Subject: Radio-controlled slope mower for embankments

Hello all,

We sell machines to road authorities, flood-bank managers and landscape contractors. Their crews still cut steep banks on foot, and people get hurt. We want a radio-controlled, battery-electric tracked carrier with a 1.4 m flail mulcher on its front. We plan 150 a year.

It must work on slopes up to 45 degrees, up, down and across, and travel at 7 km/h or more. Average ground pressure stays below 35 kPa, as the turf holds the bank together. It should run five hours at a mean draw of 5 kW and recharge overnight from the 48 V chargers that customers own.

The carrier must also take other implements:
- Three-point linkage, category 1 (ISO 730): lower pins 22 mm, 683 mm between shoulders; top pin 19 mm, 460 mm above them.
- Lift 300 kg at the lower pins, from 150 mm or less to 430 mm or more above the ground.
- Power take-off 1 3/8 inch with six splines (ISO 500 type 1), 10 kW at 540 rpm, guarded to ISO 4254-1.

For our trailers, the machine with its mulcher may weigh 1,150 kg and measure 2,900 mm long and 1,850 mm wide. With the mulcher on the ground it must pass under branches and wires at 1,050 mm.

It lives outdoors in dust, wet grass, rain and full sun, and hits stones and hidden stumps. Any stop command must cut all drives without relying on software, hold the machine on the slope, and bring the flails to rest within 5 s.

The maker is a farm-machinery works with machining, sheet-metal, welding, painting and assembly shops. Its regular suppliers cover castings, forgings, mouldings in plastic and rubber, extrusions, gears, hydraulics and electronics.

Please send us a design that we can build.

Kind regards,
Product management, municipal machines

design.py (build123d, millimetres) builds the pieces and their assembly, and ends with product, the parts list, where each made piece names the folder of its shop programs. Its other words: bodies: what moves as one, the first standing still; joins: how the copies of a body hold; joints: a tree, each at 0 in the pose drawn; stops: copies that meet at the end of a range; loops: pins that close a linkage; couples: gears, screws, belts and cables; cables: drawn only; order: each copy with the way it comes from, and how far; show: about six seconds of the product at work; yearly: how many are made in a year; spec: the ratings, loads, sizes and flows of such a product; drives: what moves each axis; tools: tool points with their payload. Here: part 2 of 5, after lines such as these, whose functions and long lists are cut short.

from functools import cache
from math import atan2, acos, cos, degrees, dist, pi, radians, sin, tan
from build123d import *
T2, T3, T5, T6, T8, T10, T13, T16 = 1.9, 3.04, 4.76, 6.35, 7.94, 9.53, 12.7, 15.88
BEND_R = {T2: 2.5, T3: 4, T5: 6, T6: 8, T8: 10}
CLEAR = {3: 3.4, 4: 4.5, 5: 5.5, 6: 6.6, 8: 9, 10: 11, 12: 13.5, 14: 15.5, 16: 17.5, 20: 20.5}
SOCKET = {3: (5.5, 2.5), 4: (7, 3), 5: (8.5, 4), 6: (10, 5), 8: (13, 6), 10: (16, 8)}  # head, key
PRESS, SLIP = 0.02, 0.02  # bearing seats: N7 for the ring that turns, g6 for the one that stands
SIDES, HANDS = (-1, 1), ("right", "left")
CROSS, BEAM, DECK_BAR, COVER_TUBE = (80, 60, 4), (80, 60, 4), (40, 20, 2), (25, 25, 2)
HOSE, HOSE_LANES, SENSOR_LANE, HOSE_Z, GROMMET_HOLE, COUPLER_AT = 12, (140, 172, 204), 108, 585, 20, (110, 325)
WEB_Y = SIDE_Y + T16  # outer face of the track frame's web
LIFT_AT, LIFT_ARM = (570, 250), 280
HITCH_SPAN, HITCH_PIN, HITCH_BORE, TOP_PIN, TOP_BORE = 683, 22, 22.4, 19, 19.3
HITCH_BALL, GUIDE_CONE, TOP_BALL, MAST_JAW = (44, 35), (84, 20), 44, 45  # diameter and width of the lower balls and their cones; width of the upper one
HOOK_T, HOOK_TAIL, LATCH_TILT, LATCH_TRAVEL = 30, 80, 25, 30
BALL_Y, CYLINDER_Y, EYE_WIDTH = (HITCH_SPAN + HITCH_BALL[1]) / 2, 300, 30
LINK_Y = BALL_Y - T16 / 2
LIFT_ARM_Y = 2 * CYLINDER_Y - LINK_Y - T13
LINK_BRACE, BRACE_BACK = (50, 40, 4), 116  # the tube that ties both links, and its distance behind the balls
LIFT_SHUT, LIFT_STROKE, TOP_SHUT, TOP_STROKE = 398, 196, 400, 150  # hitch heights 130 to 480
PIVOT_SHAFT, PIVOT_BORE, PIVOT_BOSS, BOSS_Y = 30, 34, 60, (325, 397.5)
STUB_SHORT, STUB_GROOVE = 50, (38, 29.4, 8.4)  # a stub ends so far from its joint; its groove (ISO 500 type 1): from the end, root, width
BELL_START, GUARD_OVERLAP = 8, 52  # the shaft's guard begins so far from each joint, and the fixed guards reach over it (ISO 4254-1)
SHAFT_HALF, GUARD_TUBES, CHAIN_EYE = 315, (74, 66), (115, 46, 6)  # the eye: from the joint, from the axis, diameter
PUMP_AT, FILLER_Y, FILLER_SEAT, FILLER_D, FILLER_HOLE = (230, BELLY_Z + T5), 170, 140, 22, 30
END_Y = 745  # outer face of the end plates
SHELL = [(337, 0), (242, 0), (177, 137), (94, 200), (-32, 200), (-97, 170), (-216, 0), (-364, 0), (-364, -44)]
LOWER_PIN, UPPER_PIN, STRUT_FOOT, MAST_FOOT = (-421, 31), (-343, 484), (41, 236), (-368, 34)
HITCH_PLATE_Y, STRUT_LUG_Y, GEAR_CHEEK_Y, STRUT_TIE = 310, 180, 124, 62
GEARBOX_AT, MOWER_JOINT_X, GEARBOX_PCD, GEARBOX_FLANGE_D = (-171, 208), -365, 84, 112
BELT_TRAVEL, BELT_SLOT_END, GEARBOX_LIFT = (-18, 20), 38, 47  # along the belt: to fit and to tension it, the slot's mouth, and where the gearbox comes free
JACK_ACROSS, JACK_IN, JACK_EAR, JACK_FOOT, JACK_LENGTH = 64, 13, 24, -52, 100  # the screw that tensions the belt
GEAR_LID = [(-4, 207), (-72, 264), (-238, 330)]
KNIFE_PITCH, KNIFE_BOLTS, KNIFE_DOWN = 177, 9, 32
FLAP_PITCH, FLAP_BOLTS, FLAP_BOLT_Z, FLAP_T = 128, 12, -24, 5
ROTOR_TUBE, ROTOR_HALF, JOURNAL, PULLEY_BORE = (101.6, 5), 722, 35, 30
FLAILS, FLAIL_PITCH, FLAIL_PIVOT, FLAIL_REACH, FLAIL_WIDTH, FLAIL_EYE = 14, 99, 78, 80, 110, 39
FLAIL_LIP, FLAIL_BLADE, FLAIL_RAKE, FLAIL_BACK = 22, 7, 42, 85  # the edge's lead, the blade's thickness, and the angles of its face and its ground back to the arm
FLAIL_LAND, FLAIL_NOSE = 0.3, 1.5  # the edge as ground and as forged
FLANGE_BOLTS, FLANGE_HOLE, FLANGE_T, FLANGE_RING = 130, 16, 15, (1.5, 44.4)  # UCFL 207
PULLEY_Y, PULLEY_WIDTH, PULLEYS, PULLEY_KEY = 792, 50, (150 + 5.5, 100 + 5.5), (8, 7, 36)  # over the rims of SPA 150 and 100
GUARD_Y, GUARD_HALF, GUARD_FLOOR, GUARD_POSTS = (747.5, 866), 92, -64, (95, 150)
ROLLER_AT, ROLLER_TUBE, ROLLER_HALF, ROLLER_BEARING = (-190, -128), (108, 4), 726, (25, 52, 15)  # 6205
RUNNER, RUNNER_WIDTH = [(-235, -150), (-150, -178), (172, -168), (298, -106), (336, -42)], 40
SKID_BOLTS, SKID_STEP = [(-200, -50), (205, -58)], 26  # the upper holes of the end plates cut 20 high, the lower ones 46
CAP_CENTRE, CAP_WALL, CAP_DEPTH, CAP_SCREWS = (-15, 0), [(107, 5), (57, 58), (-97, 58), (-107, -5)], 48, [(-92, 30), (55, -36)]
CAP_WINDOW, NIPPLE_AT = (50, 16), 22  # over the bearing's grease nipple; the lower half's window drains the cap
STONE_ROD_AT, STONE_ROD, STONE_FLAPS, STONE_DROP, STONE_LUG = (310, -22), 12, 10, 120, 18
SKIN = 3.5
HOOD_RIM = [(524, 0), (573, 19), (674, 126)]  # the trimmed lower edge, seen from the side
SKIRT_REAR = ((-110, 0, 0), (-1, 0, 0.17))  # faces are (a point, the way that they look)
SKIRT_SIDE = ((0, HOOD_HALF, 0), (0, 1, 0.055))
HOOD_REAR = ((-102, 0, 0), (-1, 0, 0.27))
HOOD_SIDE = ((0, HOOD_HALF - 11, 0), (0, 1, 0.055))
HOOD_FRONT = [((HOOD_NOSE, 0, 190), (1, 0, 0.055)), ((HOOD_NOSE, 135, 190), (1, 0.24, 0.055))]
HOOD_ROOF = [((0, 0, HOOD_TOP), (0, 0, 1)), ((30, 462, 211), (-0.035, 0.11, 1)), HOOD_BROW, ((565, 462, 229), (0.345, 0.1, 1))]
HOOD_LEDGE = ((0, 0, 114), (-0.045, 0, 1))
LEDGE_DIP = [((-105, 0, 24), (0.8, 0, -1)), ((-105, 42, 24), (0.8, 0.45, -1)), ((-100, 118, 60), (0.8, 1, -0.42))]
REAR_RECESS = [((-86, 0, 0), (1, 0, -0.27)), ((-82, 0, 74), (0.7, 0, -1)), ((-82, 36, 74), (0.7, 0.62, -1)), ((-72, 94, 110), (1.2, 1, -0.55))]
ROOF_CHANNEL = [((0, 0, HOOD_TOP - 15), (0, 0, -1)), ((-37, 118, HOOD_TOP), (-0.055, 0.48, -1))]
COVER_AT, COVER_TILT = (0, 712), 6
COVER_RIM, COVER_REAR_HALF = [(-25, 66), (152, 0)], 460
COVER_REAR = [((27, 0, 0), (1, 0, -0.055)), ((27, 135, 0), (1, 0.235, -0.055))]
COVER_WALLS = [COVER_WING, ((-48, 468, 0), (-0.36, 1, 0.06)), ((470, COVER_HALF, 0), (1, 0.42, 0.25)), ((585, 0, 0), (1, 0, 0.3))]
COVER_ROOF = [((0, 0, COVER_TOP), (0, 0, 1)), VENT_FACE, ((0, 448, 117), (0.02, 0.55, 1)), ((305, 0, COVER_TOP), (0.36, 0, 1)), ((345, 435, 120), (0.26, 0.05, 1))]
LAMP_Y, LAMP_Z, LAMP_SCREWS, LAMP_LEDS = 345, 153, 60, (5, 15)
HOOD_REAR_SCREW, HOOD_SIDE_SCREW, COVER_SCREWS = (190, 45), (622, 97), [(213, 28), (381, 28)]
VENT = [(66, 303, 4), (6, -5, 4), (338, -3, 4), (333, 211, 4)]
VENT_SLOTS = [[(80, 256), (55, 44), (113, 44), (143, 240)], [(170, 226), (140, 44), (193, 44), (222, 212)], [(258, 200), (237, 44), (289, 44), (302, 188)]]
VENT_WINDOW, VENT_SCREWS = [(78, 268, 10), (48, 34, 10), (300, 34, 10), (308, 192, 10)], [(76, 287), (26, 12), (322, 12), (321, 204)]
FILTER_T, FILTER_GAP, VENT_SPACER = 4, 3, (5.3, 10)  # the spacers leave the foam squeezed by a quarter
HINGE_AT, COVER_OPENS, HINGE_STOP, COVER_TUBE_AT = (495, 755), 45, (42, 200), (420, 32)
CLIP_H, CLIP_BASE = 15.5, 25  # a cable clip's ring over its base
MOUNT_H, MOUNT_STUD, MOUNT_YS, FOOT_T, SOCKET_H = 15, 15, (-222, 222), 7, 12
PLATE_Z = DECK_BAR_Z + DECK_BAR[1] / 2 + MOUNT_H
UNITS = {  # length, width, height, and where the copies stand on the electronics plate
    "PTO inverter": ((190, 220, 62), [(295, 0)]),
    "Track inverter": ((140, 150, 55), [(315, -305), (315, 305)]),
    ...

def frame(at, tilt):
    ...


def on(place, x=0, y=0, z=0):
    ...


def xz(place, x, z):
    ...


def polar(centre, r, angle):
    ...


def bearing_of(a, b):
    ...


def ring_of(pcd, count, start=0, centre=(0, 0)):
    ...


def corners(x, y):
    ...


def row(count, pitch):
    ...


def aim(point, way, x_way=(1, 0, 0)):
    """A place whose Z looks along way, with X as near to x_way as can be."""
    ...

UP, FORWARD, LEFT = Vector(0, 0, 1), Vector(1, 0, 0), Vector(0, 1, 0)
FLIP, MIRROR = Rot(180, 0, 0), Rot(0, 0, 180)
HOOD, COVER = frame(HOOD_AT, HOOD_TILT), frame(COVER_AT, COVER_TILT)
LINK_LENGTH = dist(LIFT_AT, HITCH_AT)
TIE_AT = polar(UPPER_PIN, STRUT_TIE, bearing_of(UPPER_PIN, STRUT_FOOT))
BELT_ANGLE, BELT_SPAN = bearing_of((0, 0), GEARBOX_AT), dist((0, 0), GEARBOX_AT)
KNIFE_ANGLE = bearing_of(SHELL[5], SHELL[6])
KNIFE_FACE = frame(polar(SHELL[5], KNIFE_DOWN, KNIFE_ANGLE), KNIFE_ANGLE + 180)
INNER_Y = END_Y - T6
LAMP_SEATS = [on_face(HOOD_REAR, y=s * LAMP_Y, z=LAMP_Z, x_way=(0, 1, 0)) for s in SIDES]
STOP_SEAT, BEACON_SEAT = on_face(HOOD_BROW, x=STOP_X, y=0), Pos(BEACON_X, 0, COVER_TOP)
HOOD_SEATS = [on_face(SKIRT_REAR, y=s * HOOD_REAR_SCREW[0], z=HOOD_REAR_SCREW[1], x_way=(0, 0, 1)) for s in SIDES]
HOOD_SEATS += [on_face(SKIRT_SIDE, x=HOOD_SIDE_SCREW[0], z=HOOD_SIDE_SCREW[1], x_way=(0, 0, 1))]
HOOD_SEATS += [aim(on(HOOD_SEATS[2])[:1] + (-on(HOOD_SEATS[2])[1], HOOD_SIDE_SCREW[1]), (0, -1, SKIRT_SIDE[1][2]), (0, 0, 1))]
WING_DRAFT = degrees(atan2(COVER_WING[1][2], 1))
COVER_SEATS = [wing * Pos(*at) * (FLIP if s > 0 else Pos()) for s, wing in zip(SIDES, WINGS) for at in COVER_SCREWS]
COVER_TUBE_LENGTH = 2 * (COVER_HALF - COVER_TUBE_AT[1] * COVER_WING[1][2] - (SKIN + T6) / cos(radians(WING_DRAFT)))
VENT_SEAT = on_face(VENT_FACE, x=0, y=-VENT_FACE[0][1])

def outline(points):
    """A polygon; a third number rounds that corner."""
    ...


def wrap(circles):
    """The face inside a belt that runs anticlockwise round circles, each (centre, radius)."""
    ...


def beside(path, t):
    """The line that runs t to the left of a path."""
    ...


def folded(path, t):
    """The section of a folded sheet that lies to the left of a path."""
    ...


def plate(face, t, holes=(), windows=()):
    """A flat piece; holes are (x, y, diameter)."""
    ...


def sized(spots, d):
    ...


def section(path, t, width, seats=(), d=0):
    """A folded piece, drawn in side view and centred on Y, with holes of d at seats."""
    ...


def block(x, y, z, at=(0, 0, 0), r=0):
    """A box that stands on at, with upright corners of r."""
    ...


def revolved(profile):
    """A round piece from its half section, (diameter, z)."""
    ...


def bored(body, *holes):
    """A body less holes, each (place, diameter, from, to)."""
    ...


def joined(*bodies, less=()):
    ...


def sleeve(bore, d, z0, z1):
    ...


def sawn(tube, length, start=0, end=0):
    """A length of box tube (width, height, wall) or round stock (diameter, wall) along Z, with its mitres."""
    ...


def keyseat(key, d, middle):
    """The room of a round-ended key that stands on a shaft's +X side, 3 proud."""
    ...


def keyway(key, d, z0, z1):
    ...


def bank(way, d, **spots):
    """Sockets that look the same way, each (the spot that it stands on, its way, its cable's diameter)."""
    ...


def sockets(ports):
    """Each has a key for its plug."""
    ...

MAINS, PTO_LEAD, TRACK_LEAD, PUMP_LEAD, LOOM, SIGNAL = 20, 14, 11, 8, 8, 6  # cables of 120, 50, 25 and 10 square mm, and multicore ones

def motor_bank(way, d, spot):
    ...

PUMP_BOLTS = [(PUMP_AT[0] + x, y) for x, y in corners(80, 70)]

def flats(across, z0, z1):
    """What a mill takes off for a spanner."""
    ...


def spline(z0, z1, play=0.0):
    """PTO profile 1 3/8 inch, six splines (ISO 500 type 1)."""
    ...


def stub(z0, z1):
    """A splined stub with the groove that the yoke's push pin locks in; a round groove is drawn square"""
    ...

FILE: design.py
PTO_MOTOR_PORTS = motor_bank(UP, PTO_LEAD, lambda y: (124, -y, -190))


def make_pto_motor():
    with BuildPart() as motor:
        add(revolved([(35.1, -110), (190, -110), (190, -350), (170, -366), (35.1, -366), (35.1, -342), (131, -342), (131, -130), (35.1, -130)]))
        with PolarLocations(98, 20):
            add(block(16, 6, 224, (0, 0, -340)))
        add(block(54, 116, 100, (115, 0, -290), 6))
    return joined(motor.part, *sockets(PTO_MOTOR_PORTS))


def make_pto_rotor():
    """With the brake's disc and the cooling fan on its tail."""
    with BuildPart() as rotor:
        add(revolved([(0, -452), (35, -452), (35, -434), (190, -434), (190, -431), (35, -431), (35, -378), (124, -378), (124, -368), (35, -368), (35, -338), (130, -338), (130, -134), (35, -134), (35, -45), (0, -45)]))
        with PolarLocations(65, 9):
            add(block(58, 3, 20, (0, 0, -454)))
    return rotor.part


def make_pto_brake():
    return revolved([(126, -366), (150, -366), (150, -424), (35.1, -424), (35.1, -378.3), (126, -378.3)])


def make_pto_cowl():
    """Leads the fan's air along the motor's fins."""
    with BuildPart() as cowl:
        add(revolved([(212.1, -300), (216, -300), (216, -452), (192, -464), (0, -464), (0, -462), (191, -462), (212.1, -451)]))
        with BuildSketch(Plane.XY.offset(-464)):
            for r in range(84, 20, -10):
                Circle(r)
                Circle(r - 7, mode=Mode.SUBTRACT)
            with PolarLocations(0, 2, angular_range=180):
                Rectangle(180, 6, mode=Mode.SUBTRACT)
        extrude(amount=2, mode=Mode.SUBTRACT)
    return cowl.part


def fork():
    """The jaws of a universal joint: its pin lies along X, and its bridge toward +Z."""
    with BuildPart() as jaws:
        with BuildSketch(Plane.YZ):
            add(wrap([((0, 0), 17), ((17, 50), 0), ((-17, 50), 0)]))
            Circle(10.05, mode=Mode.SUBTRACT)
        extrude(amount=43, both=True)
        Box(60, 60, 80, mode=Mode.SUBTRACT)
    return jaws.part


PUSH_PIN = 8
YOKE_PIN = aim(((STUB_GROOVE[1] + PUSH_PIN) / 2 + 0.05, 0, STUB_SHORT + STUB_GROOVE[0]), (0, 1, 0))


def make_shaft_yoke():
    return bored(joined(fork(), sleeve(0, 60, 45, 115), less=[spline(STUB_SHORT - 1, 115, 0.05)]), (YOKE_PIN, PUSH_PIN + 0.05, -30, 30))


def make_yoke_pin():
    return revolved([(0, -24), (PUSH_PIN, -24), (PUSH_PIN, 34), (12, 34), (12, 42), (0, 42)])


def make_shaft_cross():
    with BuildPart() as cross:
        Box(30, 30, 22)
        for turn in ((0, 90, 0), (90, 0, 0)):
            Cylinder(10, 85, rotation=turn)
            Cylinder(11, 59.8, rotation=turn)
    return cross.part


def shaft_half(profile):
    """The hub's groove takes the slide ring of the guard."""
    return joined(fork(), revolved([(0, 46), (56, 46), (56, 62), (50, 62), (50, 68), (56, 68), (56, 74), (0, 74)]), profile)


def shaft_guard(tube, side):
    """Plastic bell and tube; it stands still on its slide ring, held by a chain in its eye."""
    end, (z, r, d) = SHAFT_HALF - 10, CHAIN_EYE
    bell = revolved([(128, BELL_START), (134, BELL_START), (112, 62), (tube, 92), (tube, end), (tube - 5, end), (tube - 5, 90), (98, 67.9), (50.1, 67.9), (50.1, 62.1), (106, 62.1)])
    lug = block(r + d - tube / 2 + 2, 4, 2 * d + 4, (side * (r + d + tube / 2 - 2) / 2, 0, z - d - 2))
    return bored(joined(bell, lug), (aim((side * r, 0, z), (0, 1, 0)), d, -3, 3))


def make_outer_guard():
    return shaft_guard(GUARD_TUBES[0], 1)


def make_inner_guard():
    return shaft_guard(GUARD_TUBES[1], -1)


def square_bar(size, z0, z1, bore=0):
    return joined(block(size, size, z1 - z0, (0, 0, z0), 4), less=[block(bore, bore, z1 - z0, (0, 0, z0), 4)] if bore else [])


def make_outer_shaft():
    return shaft_half(square_bar(38, 70, SHAFT_HALF, 30.1))


def make_inner_shaft():
    return shaft_half(square_bar(30, 70, SHAFT_HALF))


# ---- Linkage and hydraulics ----
# Links, hooks, balls, pivots, pins
def make_lower_link():
    with BuildSketch() as link:
        Rectangle(LINK_LENGTH - HOOK_TAIL, 60, align=(Align.MIN, Align.CENTER))
        Circle(44)
        fillet([v for v in link.vertices() if v.X < 100 and abs(v.Y) > 1], 30)
    return plate(link.sketch, T16, [(0, 0, PIVOT_BOSS + 0.4), (LIFT_ARM, 0, TOP_BORE)])


def make_link_brace():
    return sawn(LINK_BRACE, 2 * LINK_Y)


# Hook and latch stand on the ball's centre. The ball pushes the latch back on its way in, and a finger pulls it back by its lug
LATCH, HOOK_SEAT = Rot(0, 0, -LATCH_TILT), HITCH_BALL[0] / 2 + 0.1
LATCH_BOLT, LATCH_LUG = (-75, -6, 12, 14), (-66, -58, 8)  # rear, tip, height, width; rear, front, width


def make_catch_hook():
    r, (rear, tip, high, wide), (lug_rear, lug_front, lug_wide) = HOOK_SEAT, LATCH_BOLT, LATCH_LUG
    crown = [(*on(LATCH, x, r + high + 8)[:2], 3) for x in (-52, -104)]
    jaws = outline([(-HOOK_TAIL, -36), (34, -38, 30), (44, 10, 20), (54, 52, 3), (42, 56, 3), (r, 22, 10), (r, 0), (-r, 0), (-r, 34, 10), *crown, (-HOOK_TAIL, 60)])
    way = block(110, high + 0.2, wide + 0.2, (-60, r + high / 2, (HOOK_T - wide - 0.2) / 2))
    slot = block(lug_front - lug_rear + LATCH_TRAVEL, 12, lug_wide + 0.2, ((lug_rear + lug_front - LATCH_TRAVEL) / 2, r + high + 5, (HOOK_T - lug_wide - 0.2) / 2))
    return bored(joined(plate(jaws, HOOK_T), less=[LATCH * way, LATCH * slot]), (Pos(), 2 * r, 0, HOOK_T))


def make_hook_latch():
    r, (rear, tip, high, wide), (lug_rear, lug_front, lug_wide) = HOOK_SEAT, LATCH_BOLT, LATCH_LUG
    bolt = plate(outline([(rear, r), (tip, r), (tip, r + 2), (tip - high + 2, r + high), (rear, r + high)]), wide)
    lug = block(lug_front - lug_rear, 26, lug_wide, ((lug_rear + lug_front) / 2, r + high + 12, (HOOK_T - lug_wide) / 2))
    return joined(LATCH * Pos(0, 0, (HOOK_T - wide) / 2) * bolt, LATCH * lug)


def make_hitch_ball():
    """Its cone leads a hook that comes up 20 out of line."""
    (d, wide), (rim, deep) = HITCH_BALL, GUIDE_CONE
    z = wide / 2
    with BuildPart() as ball:
        Sphere(d / 2)
        Box(d, d, wide, mode=Mode.INTERSECT)
        add(revolved([(0, z), (d, z), (rim, z + deep), (rim - 8, z + deep), (d - 2, z + 3), (30, z + 3), (30, z + deep), (0, z + deep)]))
    return bored(ball.part, (Pos(), HITCH_BORE, -z, z + deep))


def make_lift_arm():
    with BuildSketch() as arm:
        add(wrap([((0, 0), 30), ((LIFT_ARM, 0), 28)]))
        Circle(44)
    return plate(arm.sketch, T13, [(0, 0, PIVOT_BOSS + 0.4), (LIFT_ARM, 0, TOP_BORE)])


TORSION_TUBE, PIVOT_BAR = ((PIVOT_BOSS, 5), 2 * BOSS_Y[0]), ((PIVOT_SHAFT, 0), 2 * WEB_Y)
PIVOT_ENDS, PIVOT_TAP = [FLIP, Pos(0, 0, PIVOT_BAR[1])], 30


def make_torsion_tube():
    return sawn(*TORSION_TUBE)


def make_pivot_boss(stock=0):
    """Both are bored in line after welding; stock is what the lathe leaves on the diameter."""
    long, spigot = BOSS_Y[1] - BOSS_Y[0], PIVOT_BOSS - 10.4
    return revolved([(PIVOT_BORE - stock, -12), (spigot - 2, -12), (spigot, -11), (spigot, 0), (PIVOT_BOSS, 0), (PIVOT_BOSS, long - 1), (PIVOT_BOSS - 2, long), (PIVOT_BORE + 2, long), (PIVOT_BORE - stock, long - 1 - stock / 2)])


def make_pivot_bush():
    bore = PIVOT_SHAFT + 0.1
    return revolved([(bore, -24), (PIVOT_BORE + 2 * PRESS, -24), (PIVOT_BORE + 2 * PRESS, 0), (42, 0), (42, 2), (bore, 2)])


def make_pivot_shaft():
    """It lies in side plates and track webs, which it dowels together, and is sawn to the span over its frame's webs.
    Its end screws clamp their washers on its ends; without them it draws out sideways."""
    return bored(sawn(*PIVOT_BAR), *((end, 12, -PIVOT_TAP, 0) for end in PIVOT_ENDS))


CLEVIS, RING = EYE_WIDTH + 1 + 2 * T10, (18, 1.2, 1.3)  # DIN 471 for a 19 shaft: groove, ring, groove's width
RINGED_PINS = {"Cylinder pin": CLEVIS, "Rod pin": LINK_Y + T16 - LIFT_ARM_Y}  # grip
PIN_HEAD, PIN_PLAY, CLIP_WIRE, CLIP_HOLE = 6, 1.2, 3.6, 4  # the end play leaves room for plate, welds and powder
HITCH_GRIP, TOP_GRIP, TOP_HEAD = HITCH_SPAN / 2 + HITCH_BALL[1] + GUIDE_CONE[1] - HITCH_PLATE_Y, MAST_JAW + 2 * T8, 30
CLIP_SEAT, TOP_CLIP_SEAT = (aim((0, 0, -grip - CLIP_HOLE / 2 - PIN_PLAY), (1, 0, 0), (0, 0, -1)) for grip in (HITCH_GRIP, TOP_GRIP))


def pin(d, tip, groove=(), head=PIN_HEAD):
    return revolved([(0, tip), (d - 3, tip), (d, tip + 1.5), *groove, (d, 0), (d + 10, 0), (d + 10, head - 1), (d + 8, head), (0, head)])


def ringed_pin(grip):
    z = -grip - PIN_PLAY
    return pin(TOP_PIN, z - 6, [(TOP_PIN, z - RING[2]), (RING[0], z - RING[2]), (RING[0], z), (TOP_PIN, z)])


def make_cylinder_pin():
    return ringed_pin(RINGED_PINS["Cylinder pin"])


def make_rod_pin():
    return ringed_pin(RINGED_PINS["Rod pin"])


def make_hitch_pin():
    return bored(pin(HITCH_PIN, -HITCH_GRIP - 12), (CLIP_SEAT, CLIP_HOLE, -HITCH_PIN, HITCH_PIN))


def make_top_pin():
    """Its long head is the grip."""
    return bored(pin(TOP_PIN, -TOP_GRIP - 12, head=TOP_HEAD), (TOP_CLIP_SEAT, CLIP_HOLE, -TOP_PIN, TOP_PIN))


def make_pin_circlip():
    return joined(sleeve(RING[0], 25, 0, RING[1]), less=[block(12, 4, RING[1], (10, 0, 0))])


def make_spring_clip(d):
    r = (d + CLIP_WIRE) / 2
    with BuildPart() as clip:
        with BuildLine(Plane.YZ):
            FilletPolyline((0, -22), (0, 46), (18, 46), (18, 29), (5, 17), (r, 7), (r, -7), (5, -17), (13, -27), radius=5)
        with BuildSketch(Plane.XY.offset(-22)):
            Circle(CLIP_WIRE / 2)
        sweep()
    return clip.part


BORE, PISTON_ROD, PISTON, BORE_START = 40, 22, 30, 75


def eye(width):
    return Rot(90, 0, 0) * sleeve(TOP_BORE, 42, -width / 2, width / 2)


LIFT_PORTS = bank(FORWARD, HOSE, piston=(60, 0, 133), rod=(60, 0, 167)) | bank(FORWARD, SIGNAL, sensor=(60, 17, 150))
TOP_PORTS = bank(FORWARD, HOSE, piston=(60, -13, 84), rod=(60, 13, 84)) | bank(FORWARD, SIGNAL, sensor=(60, 0, 114))


def barrel(stroke, valve, ports, width):
    """Double-acting cylinder with the block that holds both ports and the stroke sensor's socket, and the line to its rod end."""
    end = BORE_START + stroke + PISTON
    tube = revolved([(0, 62), (44, 62), (50, 66), (50, end), (56, end), (56, end + 32), (50, end + 35), (PISTON_ROD + 0.1, end + 35), (PISTON_ROD + 0.1, end), (BORE + 0.1, end), (BORE + 0.1, BORE_START), (0, BORE_START)])
    line = Pos(33, 0, 0) * sleeve(0, 9, valve + 50, end - 10)
    return joined(tube, eye(width), block(34, EYE_WIDTH - 2, 50, (0, 0, 13)), block(38, 50, 60, (41, 0, valve), 3), line, block(18, 16, 18, (31, 0, end - 20)), *sockets(ports))


def piston_rod(shut, width):
    z = BORE_START - shut
    return joined(revolved([(0, z), (BORE, z), (BORE, z + PISTON), (PISTON_ROD, z + PISTON), (PISTON_ROD, -14), (0, -14)]), eye(width))


def make_lift_barrel():
    return barrel(LIFT_STROKE, 120, LIFT_PORTS, EYE_WIDTH)


def make_lift_rod():
    return piston_rod(LIFT_SHUT, LINK_Y - LIFT_ARM_Y - T13 - 1.8)


def make_top_link_barrel():
    return barrel(TOP_STROKE, 68, TOP_PORTS, TOP_BALL)


def make_top_link_rod():
    return piston_rod(TOP_SHUT, EYE_WIDTH)


PUMP_LINE = aim((0, 0, 66), (0, -1, 0))
# The two lowest rows are one gallery each, for both lift cylinders; the upper ones are the two lines of the top link and of the spare outlet
GALLERIES = ("raise", "lower", "tilt", "spare")
VALVE_PORTS = {f"{name}_{hand}": ((55, s * 25, 22 + 26 * k), FORWARD, HOSE) for k, name in enumerate(GALLERIES) for hand, s in zip(HANDS, SIDES)}
VALVE_PORTS |= bank(-FORWARD, LOOM, coils=(-127, 0, 68)) | bank(FORWARD, SIGNAL, lift_sensor=(55, 0, 35), tilt_sensor=(55, 0, 61))
PUMP_SCREWS = [PUMP_LINE * turn * Pos(*p, 50) for turn in (Pos(), FLIP) for p in corners(90, 90)]
VALVE_TAPS = [(Pos(x - PUMP_AT[0], y) * FLIP, 10, 20) for x, y in PUMP_BOLTS] + [(seat, 6, 14) for seat in PUMP_SCREWS]
PUMP_PORTS = bank(UP, PUMP_LEAD, **{name: (0, UNITS["Pump controller"][1][0][1] + y, 130) for name, y in (("plus", -13), ("minus", 13))})


def make_valve_block():
    coils = [aim((-55, y, z), (-1, 0, 0), (0, 1, 0)) * sleeve(0, 36, 0, 62) for y, z in ((-24, 92), (24, 92), (-24, 44), (24, 44))]
    body = joined(block(110, 100, 120, r=4), *coils, block(12, 70, 70, (-121, 0, 33), 3), *sockets(VALVE_PORTS))
    return bored(body, (PUMP_LINE, 50, 35, 50), (PUMP_LINE, 50, -50, -35), *((seat, d, -depth, 0) for seat, d, depth in VALVE_TAPS))


def pump_flange(side):
    return PUMP_LINE * (Pos() if side < 0 else FLIP) * Pos(0, 0, 50) * plate(outline([(x, y, 6) for x, y in ring_of(150, 4, 45)]), 10, sized(corners(90, 90), CLEAR[6]))


def make_pump_motor():
    case = PUMP_LINE * revolved([(0, 35), (50, 35), (50, 50), (114, 50), (114, 250), (96, 266), (0, 266)])
    return joined(case, pump_flange(-1), block(36, 50, 14, (0, UNITS["Pump controller"][1][0][1], 116), 4), *sockets(PUMP_PORTS))


def make_oil_tank():
    tank = revolved([(0, -35), (50, -35), (50, -50), (114, -50), (114, -372), (98, -384), (0, -384), (0, -381), (108, -370), (108, -53), (0, -53)])
    return joined(PUMP_LINE * tank, pump_flange(1), Pos(0, FILLER_Y) * sleeve(FILLER_D, 34, 120, FILLER_SEAT), less=[Pos(0, FILLER_Y) * sleeve(0, FILLER_D, 110, FILLER_SEAT)])


def make_filler_neck():
    """Brings the filler cap, with its breather and dipstick, up under the service cover."""
    top = PLATE_Z + T10 + 8 - PUMP_AT[1] - FILLER_SEAT
    return revolved([(17, -16), (FILLER_D, -16), (FILLER_D, top), (40, top), (40, top + 18), (34, top + 22), (0, top + 22), (0, top + 14), (17, top + 14)])


COUPLER_PORTS = bank(-UP, HOSE, hose=(0, 0, -30 + SOCKET_H))


def make_coupler():
    return revolved([(8, -30), (20, -30), (20, 0), (30, 0), (30, 14), (26, 14), (26, 22), (36, 22), (36, 56), (20.5, 56), (20.5, 24), (8, 24)])


# ---- Mulcher ----
KNIFE_SEATS = [KNIFE_FACE * Pos(0, y, 0) for y in row(KNIFE_BOLTS, KNIFE_PITCH)]
STONE_HOLE, PLUG_HOLE = STONE_ROD + 0.6, 8  # the posts are plug-welded through the end plates
FLAP_SEATS = [aim((SHELL[-1][0], y, FLAP_BOLT_Z), (-1, 0, 0), (0, 1, 0)) for y in row(FLAP_BOLTS, FLAP_PITCH)]


def make_mulcher_shell():
    return bored(section(SHELL, T3, 2 * INNER_Y, KNIFE_SEATS, CLEAR[8]), *((seat, CLEAR[6], -4, 1) for seat in FLAP_SEATS))


def end_plate(crown, holes, windows=()):
    """The rotor and the roller come up through slots in the lower edge."""
    x = ROLLER_AT[0]
    lower = [(-247, -120, 6), (x - 22, -120), (x - 22, -100, 10), (x + 22, -100, 10), (x + 22, -120), (-25, -120, 3), (-25, 26, 24), (25, 26, 24), (25, -120, 3), (225, -120, 10), (258, -42, 10), (337, -36, 6)]
    holes = [*holes, (*STONE_ROD_AT, STONE_HOLE), *sized(ring_of(FLANGE_BOLTS, 2), CLEAR[14]), *((u, z - drop, CLEAR[12]) for u, z in SKID_BOLTS for drop in (0, SKID_STEP))]
    return plate(outline(lower + [(*p, 7 if k != 1 else 3) for k, p in enumerate(SHELL[:5])] + crown + [(*SHELL[-2], 7), (*SHELL[-1], 4)]), T6, holes, windows)


def make_right_end_plate():
    return end_plate([(*SHELL[5], 7), (*SHELL[6], 3)], sized(CAP_SCREWS, PLUG_HOLE))


def on_belt(along, across):
    """From the gearbox's axis: away from the rotor, and to the rear."""
    return polar(polar(GEARBOX_AT, along, BELT_ANGLE), across, BELT_ANGLE + 90)


def along_belt(spot, ends, width):
    return wrap([(polar(spot, end, BELT_ANGLE), width / 2) for end in ends])


GEARBOX_FLANGE = [on_belt(0, side * GEARBOX_PCD / 2) for side in SIDES]
GUARD_SCREWS = [polar((0, 0), r, BELT_ANGLE) for r in GUARD_POSTS]


def bolt_slots(spots):
    return [along_belt(spot, BELT_TRAVEL, CLEAR[10]) for spot in spots]


def make_left_end_plate():
    crown = [(*on_belt(BELT_SLOT_END, -62), 12), (*on_belt(BELT_SLOT_END, 84), 20), (*SHELL[6], 3)]
    return end_plate(crown, sized(GUARD_SCREWS, PLUG_HOLE), [along_belt(GEARBOX_AT, (BELT_TRAVEL[0], 100), 40), *bolt_slots(GEARBOX_FLANGE)])


def make_slot_cover():
    """Closes the rotor's slot from inside, under the nuts of its bearing."""
    half = FLANGE_BOLTS / 2 + 20
    edge = [(-half, 18, 8), (-half, -20, 15), (-42, -120, 6), (42, -120, 6), (half, -20, 15), (half, 18, 8)]
    return plate(outline(edge), T3, sized(ring_of(FLANGE_BOLTS, 2), CLEAR[14]), [wrap([((0, 0), 24), ((0, 40), 24)])])


def make_jack_foot():
    return block(JACK_EAR, 2 * JACK_IN, T10)


def make_hitch_plate():
    x, z = LOWER_PIN
    edge = [(10, 200), (-4, 224, 12), (-55, 218, 30), (-118, 180, 40), (-205, 68, 60), (-255, 54, 60), (x - 31, z + 33, 30), (x - 31, 0, 28), (*SHELL[6], 6), SHELL[5], SHELL[4]]
    return plate(outline(edge), T13, [(x, z, HITCH_BORE), (*MAST_FOOT, CLEAR[12])])


HITCH_BOSS = ((36, 6.5), HITCH_SPAN / 2 - HITCH_PLATE_Y - T13)


def make_hitch_boss():
    return sawn(*HITCH_BOSS)


def make_strut_lug():
    x, z = STRUT_FOOT
    return plate(outline([(x - 50, 200), (x + 45, 200), (x + 20, z + 26, 22), (x - 20, z + 26, 22)]), T10, [(x, z, CLEAR[16])])


def gear_cheek(holes, windows):
    lid = beside(GEAR_LID, T3)[0]
    return plate(outline([(lid[0][0], 200), lid[0], (*lid[1], 6), lid[2], (-262, 215, 15), polar(SHELL[5], 105, KNIFE_ANGLE), SHELL[5], SHELL[4]]), T6, holes, windows)


GEARBOX_BOLTS = [(GEARBOX_AT[0] + x, GEARBOX_AT[1] + z) for x, z in corners(60, 60)]


def make_right_gear_cheek():
    return gear_cheek([], bolt_slots(GEARBOX_BOLTS))


def make_left_gear_cheek():
    """Its slot follows the belt, and then opens to the rear."""
    free = on_belt(GEARBOX_LIFT, 0)
    return gear_cheek([], [wrap([(on_belt(BELT_TRAVEL[0], 0), 32), (free, 32), ((free[0] - 100, free[1]), 32)])])


def make_gearbox_shim():
    """Takes up the housing's weld tolerance: it is cut from the sheet, 0.5 to 6, that fills the gap."""
    return bored(block(96, 96, T3, r=18), *((Pos(x - GEARBOX_AT[0], z - GEARBOX_AT[1]), CLEAR[10], 0, T3) for x, z in GEARBOX_BOLTS))


def make_gear_lid():
    return section(GEAR_LID, T3, 2 * (GEAR_CHEEK_Y + T6))


def cranked_bar(length, flats, offset, width, holes):
    """A flat bar with round ends that steps aside by offset; holes are (distance, diameter)."""
    with BuildPart() as bar:
        add(section([(-width / 2, 0), (flats[0], 0), (length - flats[1], offset), (length + width / 2, offset)], T8, width))
        extrude(wrap([((0, 0), width / 2), ((length, 0), width / 2)]), 400, both=True, mode=Mode.INTERSECT)
        for x, d in holes:
            with Locations((x, 0, 0)):
                Cylinder(d / 2, 800, mode=Mode.SUBTRACT)
    return bar.part


STRUT_Y = MAST_JAW / 2


def make_strut():
    length = dist(UPPER_PIN, STRUT_FOOT)
    return cranked_bar(length, (115, 62), STRUT_LUG_Y + T10 - STRUT_Y, 62, [(0, TOP_BORE), (STRUT_TIE, CLEAR[12]), (length, CLEAR[16])])


def make_mast_leg():
    length = dist(TIE_AT, MAST_FOOT)
    return cranked_bar(length, (58, 58), HITCH_PLATE_Y - 2 * T8 - STRUT_Y, 46, [(0, CLEAR[12]), (length, CLEAR[12])])


MAST_SPACER = ((22, 4.5), 2 * STRUT_Y)


def make_mast_spacer():
    return sawn(*MAST_SPACER)


def make_counter_knife():
    half = INNER_Y - 10
    return plate(outline([(-20, -half), (20, -half), (20, half), (-20, half)]), T10, [(0, y, 8) for y in row(KNIFE_BOLTS, KNIFE_PITCH)])


def flap_strip(top, bottom, t):
    half = INNER_Y - 4
    return plate(outline([(-half, bottom, 3), (half, bottom, 3), (half, top, 3), (-half, top, 3)]), t, [(y, 0, CLEAR[6]) for y in row(FLAP_BOLTS, FLAP_PITCH)])


def make_rubber_flap():
    return flap_strip(16, -120, FLAP_T)


def make_flap_strip():
    return flap_strip(16, -16, T3)


STONE_BAY = (2 * INNER_Y + T13) / (STONE_FLAPS // 2)  # two flaps hang between each pair of lugs
STONE_PITCH, STONE_CURL, STONE_BAR = (STONE_BAY - T13) / 2, STONE_ROD / 2 + 0.5, ((STONE_ROD, 0), 2 * END_Y - 1)
STONE_SCREW = aim((STONE_ROD_AT[0], STONE_ROD_AT[1] - STONE_ROD / 2, T13 / 2), (0, -1, 0))


def make_stone_flap():
    with BuildPart() as flap:
        with BuildSketch(Plane.XZ):
            Circle(STONE_CURL + T3)
            Circle(STONE_CURL, mode=Mode.SUBTRACT)
            Rectangle(20, 20, align=(Align.MAX, Align.MAX), mode=Mode.SUBTRACT)
            with Locations((-STONE_CURL, 0)):
                Rectangle(T3, STONE_DROP, align=(Align.MAX, Align.MAX))
        extrude(amount=STONE_PITCH / 2 - 0.75, both=True)
    return flap.part


def stone_lug_blank():
    x = STONE_ROD_AT[0]
    return plate(wrap([(STONE_ROD_AT, STONE_LUG), ((x + 20, -T3), 0), ((x - 20, -T3), 0)]), T13, [(*STONE_ROD_AT, STONE_HOLE)])


def make_stone_lug():
    return bored(stone_lug_blank(), (STONE_SCREW, 6, -2, STONE_LUG))


def make_stone_rod():
    return sawn(*STONE_BAR)


def make_skid():
    sole, turns = beside(RUNNER, T6)
    top = [(324, -10, 8), (235, -10, 15), (150, -66, 30), (-125, -66, 30), (-175, -28, 15), (-240, -28, 15), (-250, -110, 15)]
    return plate(outline([(*p, turn and BEND_R[T6]) for p, turn in zip(sole, turns)] + top), T6, sized(SKID_BOLTS + [ROLLER_AT], CLEAR[12]))


def make_skid_runner():
    return section(RUNNER, T6, RUNNER_WIDTH)


# Rotor, flails
# The rotor is balanced after welding; its weights are left out
def make_rotor_tube():
    return sawn(ROTOR_TUBE, 2 * ROTOR_HALF)


JOURNAL_START, JOURNAL_END, PULLEY_SEAT = END_Y + 0.5 - ROTOR_HALF, PULLEY_Y - ROTOR_HALF - 3, PULLEY_Y - ROTOR_HALF
PULLEY_END, SHAFT_TAP, RUN_OUT = PULLEY_SEAT + PULLEY_WIDTH - 1, 24, (0.6, 2.5)  # the grinding wheel's relief at a shoulder: under the diameter, width


def relieved(d, z, stock):
    """The start of a ground seat of d, at a shoulder."""
    under, wide = RUN_OUT
    return [(d - under, z), (d - under, z + wide), (d + stock, z + wide)]


def rotor_plug(tail, stock):
    d, spigot = ROTOR_TUBE[0], ROTOR_TUBE[0] - 2 * ROTOR_TUBE[1] - 0.4
    return revolved([(0, -20), (spigot - 2, -20), (spigot, -19), (spigot, 0), (d, 0), (d, 8), (45, 8), (45, JOURNAL_START), *relieved(JOURNAL, JOURNAL_START, stock), *tail])


# Stock is what the lathe leaves on the diameter of journals and pulley seat. They are finished between centres after all welding:
# ground, as the rotor is too long for the lathe
def make_rotor_stub(stock=0):
    return rotor_plug([(JOURNAL + stock, JOURNAL_END - 1 - stock / 2), (JOURNAL - 2, JOURNAL_END), (4, JOURNAL_END), (0, JOURNAL_END - 3.5)], stock)


def pulley_shaft(stock=0):
    journal = [(JOURNAL + stock, PULLEY_SEAT - 0.5 - stock / 2), (JOURNAL - 1, PULLEY_SEAT)]
    seat = [*relieved(PULLEY_BORE, PULLEY_SEAT, stock), (PULLEY_BORE + stock, PULLEY_END - 1 - stock / 2), (PULLEY_BORE - 2, PULLEY_END)]
    return journal + seat + [(12, PULLEY_END), (12, PULLEY_END - SHAFT_TAP), (0, PULLEY_END - SHAFT_TAP)]


PULLEY_MIDDLE = PULLEY_SEAT + PULLEY_WIDTH / 2


def make_drive_stub():
    return joined(rotor_plug(pulley_shaft(), 0), less=[keyseat(PULLEY_KEY, PULLEY_BORE, PULLEY_MIDDLE)])


def make_flail_lug():
    with BuildSketch() as lug:
        add(wrap([((FLAIL_PIVOT, 0), 18), ((38, 28), 0), ((38, -28), 0)]))
        Circle(ROTOR_TUBE[0] / 2, mode=Mode.SUBTRACT)
    return plate(lug.sketch, T8, [(FLAIL_PIVOT, 0, 12.5)])


FLAIL_BORE, FLAIL_BUSH = 16.5, (12.2, 16, FLAIL_EYE + 2)  # the bolt clamps the bush between the lugs, and the flail swings on it


def make_flail_bush():
    bore, d, long = FLAIL_BUSH
    return sleeve(bore, d, -long / 2, long / 2)


def blade_x(z, under=0):
    """Where the blade's face, or what lies under it by so much, passes the height z."""
    return FLAIL_REACH - (FLAIL_LIP - z) / tan(radians(FLAIL_RAKE)) + under / sin(radians(FLAIL_RAKE))


def flail_heel(nose):
    """The ground back ends here; it runs 13 degrees clear of the circle that the edge sweeps."""
    z = FLAIL_LIP - (blade_x(FLAIL_LIP, FLAIL_BLADE) - FLAIL_REACH - nose) / (1 / tan(radians(FLAIL_RAKE)) - 1 / tan(radians(FLAIL_BACK)))
    return blade_x(z, FLAIL_BLADE), z


@cache
def flail_forging(nose):
    """X points away from the rotor, and the cutting edge, nose wide, leads toward +Z."""
    x, eye_half, half = FLAIL_REACH, FLAIL_EYE / 2, FLAIL_WIDTH / 2
    plan = outline([(-20, -eye_half), (24, -eye_half, 20), (58, -half, 12), (x + 5, -half), (x + 5, half), (58, half, 12), (24, eye_half, 20), (-20, eye_half)])
    with BuildPart() as flail:
        with BuildSketch(Plane.XZ) as side:
            add(outline([(0, -5), (blade_x(-5, FLAIL_BLADE), -5, 10), flail_heel(nose), (x + nose, FLAIL_LIP), (x, FLAIL_LIP), (blade_x(5), 5, 12), (0, 5)]))
            Circle(15)
            fillet([v for v in side.vertices() if 10 < v.X < 16], 8)
        extrude(amount=half + 5, both=True)
        extrude(plan, 25, both=True, taper=5, mode=Mode.INTERSECT)
    return flail.part


def make_flail():
    return bored(flail_forging(FLAIL_LAND), (Rot(90, 0, 0), FLAIL_BORE, -30, 30))


def make_flange_bearing():
    oval = joined(*(plate(wrap([((0, 0), 45), ((s * FLANGE_BOLTS / 2, 0), 15.5)]), FLANGE_T) for s in SIDES))
    nipple = aim((0, 0, NIPPLE_AT), (0, 1, 0)) * revolved([(0, 40), (8, 40), (8, 46), (4.5, 47), (4.5, 48.5), (6.5, 50), (6.5, 51.5), (3.5, 53), (0, 53)])  # DIN 71412 A
    housing = joined(oval, revolved([(0, 0), (90, 0), (84, 34), (0, 34)]), nipple)
    return bored(housing, (Pos(), 50.1, -1, 40), *((Pos(*p), FLANGE_HOLE, -1, 40) for p in ring_of(FLANGE_BOLTS, 2)))


RING_SCREWS = [Rot(0, 0, a) * aim((JOURNAL / 2, 0, 38.5), (1, 0, 0), (0, 1, 0)) for a in (30, 150)]


def make_flange_ring():
    return bored(sleeve(JOURNAL + SLIP, 50, *FLANGE_RING), *((seat, 8, -1, 9) for seat in RING_SCREWS))


def make_roller_tube():
    return sawn(ROLLER_TUBE, 2 * ROLLER_HALF)


ROLLER_FACE, ROLLER_SEAT, ROLLER_TAP, ROLLER_FLATS = 6, -14, 20, 27

def make_roller_end():
    d, spigot, seat = ROLLER_TUBE[0], ROLLER_TUBE[0] - 2 * ROLLER_TUBE[1] - 0.4, ROLLER_BEARING[1] - PRESS
    return revolved([(44, -20), (spigot - 2, -20), (spigot, -19), (spigot, 0), (d, 0), (d, ROLLER_FACE), (seat + 2, ROLLER_FACE), (seat, ROLLER_FACE - 1), (seat, ROLLER_SEAT), (44, ROLLER_SEAT)])


ROLLER_FLOAT = 0.5  # at each end, for the housing's weld tolerance
ROLLER_SHOULDER, ROLLER_STUB_END = ROLLER_SEAT + ROLLER_BEARING[2] + ROLLER_FLOAT, END_Y - ROLLER_HALF


def make_roller_stub():
    seat, z = ROLLER_BEARING[0] - SLIP, ROLLER_STUB_END
    axle = revolved([(0, ROLLER_SEAT - 2), (seat - 2, ROLLER_SEAT - 2), (seat, ROLLER_SEAT - 1), (seat, ROLLER_SHOULDER), (32, ROLLER_SHOULDER), (32, z), (12, z), (12, z - ROLLER_TAP), (0, z - ROLLER_TAP)])
    return joined(axle, less=flats(ROLLER_FLATS, ROLLER_FACE, z))


def half_wall(path, depth, t=T3):
    return plate(folded(path, t), depth)


def make_cap_wall():
    wall = half_wall([polar(CAP_WALL[0], 1, bearing_of(*CAP_WALL[:2])), *CAP_WALL[1:3], polar(CAP_WALL[3], 4, bearing_of(CAP_WALL[3], CAP_WALL[2]))], CAP_DEPTH)
    return joined(wall, less=[aim((-CAP_CENTRE[0], CAP_WALL[1][1] - 2 * T3, CAP_DEPTH - NIPPLE_AT), (0, 1, 0)) * block(*CAP_WINDOW, 3 * T3, r=5)])


def make_cap_face():
    half = [(*p, 7) for p in CAP_WALL[:3]]
    return plate(outline(half + [(-x, -z, r) for x, z, r in half]), T3, [(x - CAP_CENTRE[0], z, CLEAR[8]) for x, z in CAP_SCREWS])


GUARD_END, GUARD_CORNER = BELT_TRAVEL[1] + GUARD_HALF, 54
GUARD_FRONT = [(GUARD_HALF, GUARD_FLOOR), (GUARD_HALF, 30), on_belt(GUARD_END - GUARD_CORNER, -GUARD_HALF), on_belt(GUARD_END, GUARD_CORNER - GUARD_HALF)]
GUARD_REAR = [on_belt(GUARD_END, GUARD_HALF - GUARD_CORNER), on_belt(GUARD_END - GUARD_CORNER, GUARD_HALF), (-66, GUARD_FLOOR)]
GUARD_SEAM = 30  # on the floor, ahead of the rotor's axis
POST_D, POST_TAP, GUARD_POST = 16, 18, GUARD_Y[1] - END_Y


def make_guard_wall():
    return half_wall([(GUARD_SEAM + 0.3, GUARD_FLOOR), *GUARD_FRONT, on_belt(GUARD_END, -0.3)], GUARD_Y[1] - GUARD_Y[0], T2)


def make_guard_rear_wall():
    return half_wall([on_belt(GUARD_END, 0.3), *GUARD_REAR, (GUARD_SEAM - 0.3, GUARD_FLOOR)], GUARD_Y[1] - GUARD_Y[0], T2)


def guard_outline():
    return outline([(*p, BEND_R[T2] + T2) for p in GUARD_FRONT + GUARD_REAR])


def make_guard_back():
    """Closes the belt's room toward the machine; the gearbox's flange covers its slot."""
    with BuildSketch() as bearing:
        for side in SIDES:
            add(wrap([((0, 0), 46.5), ((side * FLANGE_BOLTS / 2, 0), 17)]))
        add(wrap([((0, 0), 6), ((0, 50), 6)]))  # passes the grease nipple
    return plate(guard_outline(), T2, sized(GUARD_SCREWS, POST_D + 0.5), [bearing.sketch, along_belt(GEARBOX_AT, BELT_TRAVEL, JOURNAL + 3), *bolt_slots(GEARBOX_FLANGE)])


def make_guard_face():
    return plate(guard_outline(), T2, sized(GUARD_SCREWS, CLEAR[8]))


def tapped_post(long):
    return bored(sawn((POST_D, 0), long), (Pos(0, 0, long), 8, -POST_TAP, 0))


def make_guard_post():
    return tapped_post(GUARD_POST)


def make_cap_post():
    return tapped_post(CAP_DEPTH)


# The bevel gearbox stands on its own centre
INPUT_LINE, OUTPUT_LINE = aim((0, 0, 0), (-1, 0, 0), (0, 1, 0)), aim((0, ROTOR_HALF, 0), (0, 1, 0))
GEARBOX_TAPS = [aim((x - GEARBOX_AT[0], T3 - GEAR_CHEEK_Y, z - GEARBOX_AT[1]), (0, -1, 0)) for x, z in GEARBOX_BOLTS]
GEARBOX_TAPS += [aim((x - GEARBOX_AT[0], INNER_Y, z - GEARBOX_AT[1]), (0, 1, 0)) for x, z in GEARBOX_FLANGE]
JACK_LINE = frame((0, 0), BELT_ANGLE) * aim((0, INNER_Y - JACK_IN, JACK_ACROSS), (1, 0, 0), (0, 0, 1))


def make_bevel_gearbox():
    along = aim((0, 0, 0), (0, 1, 0))
    box = along * block(104, 104, GEAR_CHEEK_Y - T3 + 62, (0, 0, T3 - GEAR_CHEEK_Y), 22)
    tube = along * revolved([(0, 60), (84, 60), (84, 76), (58, 92), (58, INNER_Y - 20), (GEARBOX_FLANGE_D, INNER_Y - 20), (GEARBOX_FLANGE_D, INNER_Y), (0, INNER_Y)])
    ear = JACK_LINE * block(JACK_EAR + 4, 2 * JACK_IN - 2, JACK_EAR, (-2, 0, -JACK_EAR / 2), 3)
    case = joined(box, tube, ear, INPUT_LINE * sleeve(0, 76, 40, 72))
    return bored(case, (JACK_LINE, 10, -JACK_EAR / 2, JACK_EAR / 2), (along, 90, -56, 50), (along, JOURNAL + 0.1, 0, 800), (INPUT_LINE, 35.1, 0, 80), *((seat, 10, -18, 0) for seat in GEARBOX_TAPS))


INPUT_MOUTH, INPUT_GUARD_D, PLUG_D = GEARBOX_AT[0] - MOWER_JOINT_X + BELL_START + GUARD_OVERLAP, 208, 22
INPUT_PLUG = aim((on(YOKE_PIN)[0], -86, GEARBOX_AT[0] - MOWER_JOINT_X - on(YOKE_PIN)[2]), (0, -1, 0))
INPUT_EYE = aim((0, INPUT_GUARD_D / 2, INPUT_MOUTH - 10), (0, 1, 0))


def make_input_guard():
    """The cone over the front joint. The bell swings 35 degrees in it; a plugged hole lets a finger reach the yoke's pin."""
    d = INPUT_GUARD_D
    cone = revolved([(76, 54), (82, 54), (82, 70), (160, 88), (160, 124), (d, 200), (d, INPUT_MOUTH), (d - 6, INPUT_MOUTH), (d - 6, 200), (154, 124), (154, 90), (76, 72)])
    boss = joined(INPUT_PLUG * sleeve(0, PLUG_D + 8, -18, 0), less=[sleeve(0, 156, 80, 130)])
    return bored(joined(cone, boss), (INPUT_PLUG, PLUG_D, -20, 0), (INPUT_EYE, 8, -5, 1))


def make_guard_plug():
    return revolved([(0, -6), (PLUG_D - 1, -6), (PLUG_D + 0.3, -5), (PLUG_D + 0.3, 0), (PLUG_D + 8, 0), (PLUG_D + 6, 2), (0, 2)])


def make_gearbox_input():
    return joined(revolved([(0, 14), (52, 14), (62, 28), (35, 28), (35, 76), (0, 76)]), stub(76, GEARBOX_AT[0] - MOWER_JOINT_X - STUB_SHORT))


def make_gearbox_output():
    crown = [(d, y - ROTOR_HALF) for d, y in ((0, 34), (26, 34), (26, 26.4), (58, 32.8), (58, 42), (JOURNAL, 42))]
    return joined(revolved(crown + pulley_shaft()), less=[keyseat(PULLEY_KEY, PULLEY_BORE, PULLEY_MIDDLE)])


RIBS = [PULLEY_WIDTH / 2 + z for z in row(3, 15)]  # section XPA


def pulley(d):
    grooves = [p for z in RIBS for p in ((d, z - 6.35), (d - 24, z - 2.5), (d - 24, z + 2.5), (d, z + 6.35))]
    body = revolved([(PULLEY_BORE, 0), (d, 0), *grooves, (d, PULLEY_WIDTH), (d - 34, PULLEY_WIDTH), (d - 34, PULLEY_WIDTH - 12), (60, PULLEY_WIDTH - 12), (60, PULLEY_WIDTH), (PULLEY_BORE, PULLEY_WIDTH)])
    return joined(body, less=[keyway(PULLEY_KEY, PULLEY_BORE, 0, PULLEY_WIDTH)])


def make_drive_pulley():
    return pulley(PULLEYS[0])


def make_rotor_pulley():
    return pulley(PULLEYS[1])


def make_belt():
    loop = lambda out: wrap([((0, 0), PULLEYS[1] / 2 + out), ((BELT_SPAN, 0), PULLEYS[0] / 2 + out)])
    with BuildPart() as belt:
        extrude(Pos(0, 0, 2) * loop(3), PULLEY_WIDTH - 4, dir=(0, 0, 1))
        extrude(loop(0), PULLEY_WIDTH, dir=(0, 0, 1), mode=Mode.SUBTRACT)
        for z in RIBS:
            add(Pos(0, 0, z - 3.7) * plate(loop(1), 7.4, windows=[loop(-8)]))
    return belt.part


# ---- Hoods and what is fixed to them ----
def faceted(faces, inset=0.0, floor=-60):
    """The convex body behind the faces and their mirror images, each moved in by inset."""
    with BuildPart() as body:
        with Locations((0, 0, floor)):
            Box(2000, 1400, 500, align=(Align.CENTER, Align.CENTER, Align.MIN))
        for (x, y, z), (i, j, k) in faces:
            for side in (1, -1) if j else (1,):
                split(bisect_by=Plane((x, side * y, z), z_dir=(i, side * j, k)).offset(-inset), keep=Keep.BOTTOM)
    return body.part


def upright(edges):
    return [e for e in edges if abs(e.tangent_at(0.5).Z) > 0.85]


def brim(body):
    """The edges between a body's walls and its roof."""
    walls = [f for f in body.faces() if -0.5 < f.normal_at().Z < 0.5]
    roof = [e for f in body.faces() if f.normal_at().Z > 0.5 for e in f.edges()]
    return [e for f in walls for e in f.edges() if e in roof]


def ridges(body, sharper):
    """The outer edges that turn by more than so many degrees; the hot sheet wants them round."""
    found = []
    for edge in body.edges():
        spot = edge.position_at(0.5)
        a, *b = (f.normal_at(spot) for f in body.faces() if edge in f.edges())
        if b and spot.Z > -50 and spot.X < 900 and a.get_angle(b[0]) > sharper and not body.is_inside(spot + (a - b[0]).normalized() * 0.3, 1e-4):
            found.append(edge)
    return found


# The roofs are flat facets with sharp creases
@cache
def hood_form(inset):
    """The hood as one solid: its outside at inset 0, the forming tool at inset SKIN."""
    with BuildPart() as skirt:
        add(faceted([SKIRT_REAR, SKIRT_SIDE, HOOD_LEDGE], inset))
        fillet([e for e in upright(skirt.edges()) if e.center().X < 0], 95 - inset)
        chamfer([e for e in brim(skirt.part) if e.center().X < 900], 14 - 0.6 * inset)
        fillet(ridges(skirt.part, 20), 12 - inset)
        add(faceted(LEDGE_DIP, -inset), mode=Mode.SUBTRACT)
        fillet(ridges(skirt.part, 20), 8 - inset)
    with BuildPart() as crown:
        add(faceted([HOOD_REAR, HOOD_SIDE, *HOOD_ROOF], inset))
        fillet([e for e in upright(crown.edges()) if e.center().X < 0], 75 - inset)
        fillet([e for e in brim(crown.part) if e.center().X < 900], 14 - inset)
    with BuildPart() as hood:
        add(skirt.part)
        add(crown.part)
        add(faceted(HOOD_FRONT, inset), mode=Mode.INTERSECT)
        for hollow in (REAR_RECESS, ROOF_CHANNEL):
            add(faceted(hollow, -inset), mode=Mode.SUBTRACT)
        fillet(ridges(hood.part, 25), 8 - inset)
    return hood.part


@cache
def cover_form(inset):
    with BuildPart() as cover:
        add(faceted(COVER_WALLS + COVER_ROOF, inset))
        fillet(upright(cover.edges()), 24 - inset)
        fillet(brim(cover.part), 10 - inset)
        add(faceted(COVER_REAR, -inset), mode=Mode.SUBTRACT)
        fillet(ridges(cover.part, 57), 6 - inset)
    return cover.part


def below(rim):
    """All that lies under a trimmed rim."""
    with BuildPart() as waste:
        with BuildSketch(Plane.XZ):
            Polygon((-300, rim[0][1]), *rim, (900, rim[-1][1]), (900, -100), (-300, -100), align=None)
        extrude(amount=700, both=True)
    return waste.part


HOOD_SPACER, HOOD_SLIP = (6.4, 9), 12  # the screws clamp through spacers, and the holes leave the ASA room to grow in the sun
HOOD_HOLES = [(seat, HOOD_SLIP) for seat in HOOD_SEATS] + [(STOP_SEAT, 22.5)]
HOOD_HOLES += [(seat * Pos(x, 0), CLEAR[5] if x else 22.5) for seat in LAMP_SEATS for x in row(3, LAMP_SCREWS / 2)]
COVER_HOLES = [(seat, HOOD_SPACER[1] + 1) for seat in COVER_SEATS] + [(BEACON_SEAT, 22.5)] + [(VENT_SEAT * Pos(*p), CLEAR[5]) for p in VENT_SCREWS]
AIR_WINDOW = [(*on(VENT_SEAT, x, y)[:2], r) for x, y, r in VENT_WINDOW]


def make_hood():
    shell = joined(hood_form(0), less=[hood_form(SKIN), below(HOOD_RIM)])
    return bored(shell, *((seat, d, -SKIN - 2, 2) for seat, d in HOOD_HOLES))


def make_service_cover():
    rear, window = block(120, 2 * COVER_REAR_HALF, COVER_RIM[0][1]), plate(outline(AIR_WINDOW), 200)
    shell = joined(cover_form(0), less=[cover_form(SKIN), below(COVER_RIM), rear, window])
    return bored(shell, *((seat, d, -SKIN - 2, 2) for seat, d in COVER_HOLES))


# The cover's tube
def make_cover_tube():
    return sawn(COVER_TUBE, COVER_TUBE_LENGTH, WING_DRAFT, -WING_DRAFT)


def make_wing_plate():
    return plate(outline([(185, 14, 8), (437, 14, 3), (437, 50, 3), (185, 42, 8)]), T6, sized(COVER_SCREWS, 6))


def make_hinge_ear():
    tube, (r, angle) = xz(COVER, *COVER_TUBE_AT), HINGE_STOP
    with BuildSketch() as windows:
        with BuildLine():
            arc = CenterArc(HINGE_AT, r, angle + 0.3, COVER_OPENS - 0.6)
        SlotArc(arc, SOCKET[8][0] + 0.5)
        with Locations(xz(COVER, COVER_TUBE_AT[0], COVER_TUBE_AT[1] + 0.3)):  # the tube lies on the floor of its window
            RectangleRounded(COVER_TUBE[0] + 0.6, COVER_TUBE[1] + 0.6, 3, rotation=COVER_TILT)
    ear = wrap([(HINGE_AT, 16), (tube, 26), (polar(HINGE_AT, r, angle + 20), 17), (polar(HINGE_AT, r, angle + COVER_OPENS), 17)])
    return plate(ear, T5, [(*HINGE_AT, 10.4)], [windows.sketch])


def make_vent_panel():
    return plate(outline(VENT), T2, sized(VENT_SCREWS, CLEAR[5]), [outline([(*p, 3) for p in slot]) for slot in VENT_SLOTS])


def make_filter_mat():
    return plate(outline(VENT), FILTER_T, sized(VENT_SCREWS, VENT_SPACER[1] + 1))


LAMP_PORTS = {hand: ((s * 4, 0, SOCKET_H - 14), -UP, SIGNAL) for hand, s in zip(HANDS, SIDES)}
STOP_PORTS, BEACON_PORTS = bank(-UP, SIGNAL, lead=(0, 0, -48)), bank(FORWARD, SIGNAL, lead=(11 - SOCKET_H, 0, -SKIN - CLIP_H))


def make_lamp_base():
    return bored(joined(block(92, 62, 9, r=5), sleeve(0, 21, -14, 0)), *((Pos(x, 0), 5, 0, 8) for x in row(2, LAMP_SCREWS)))
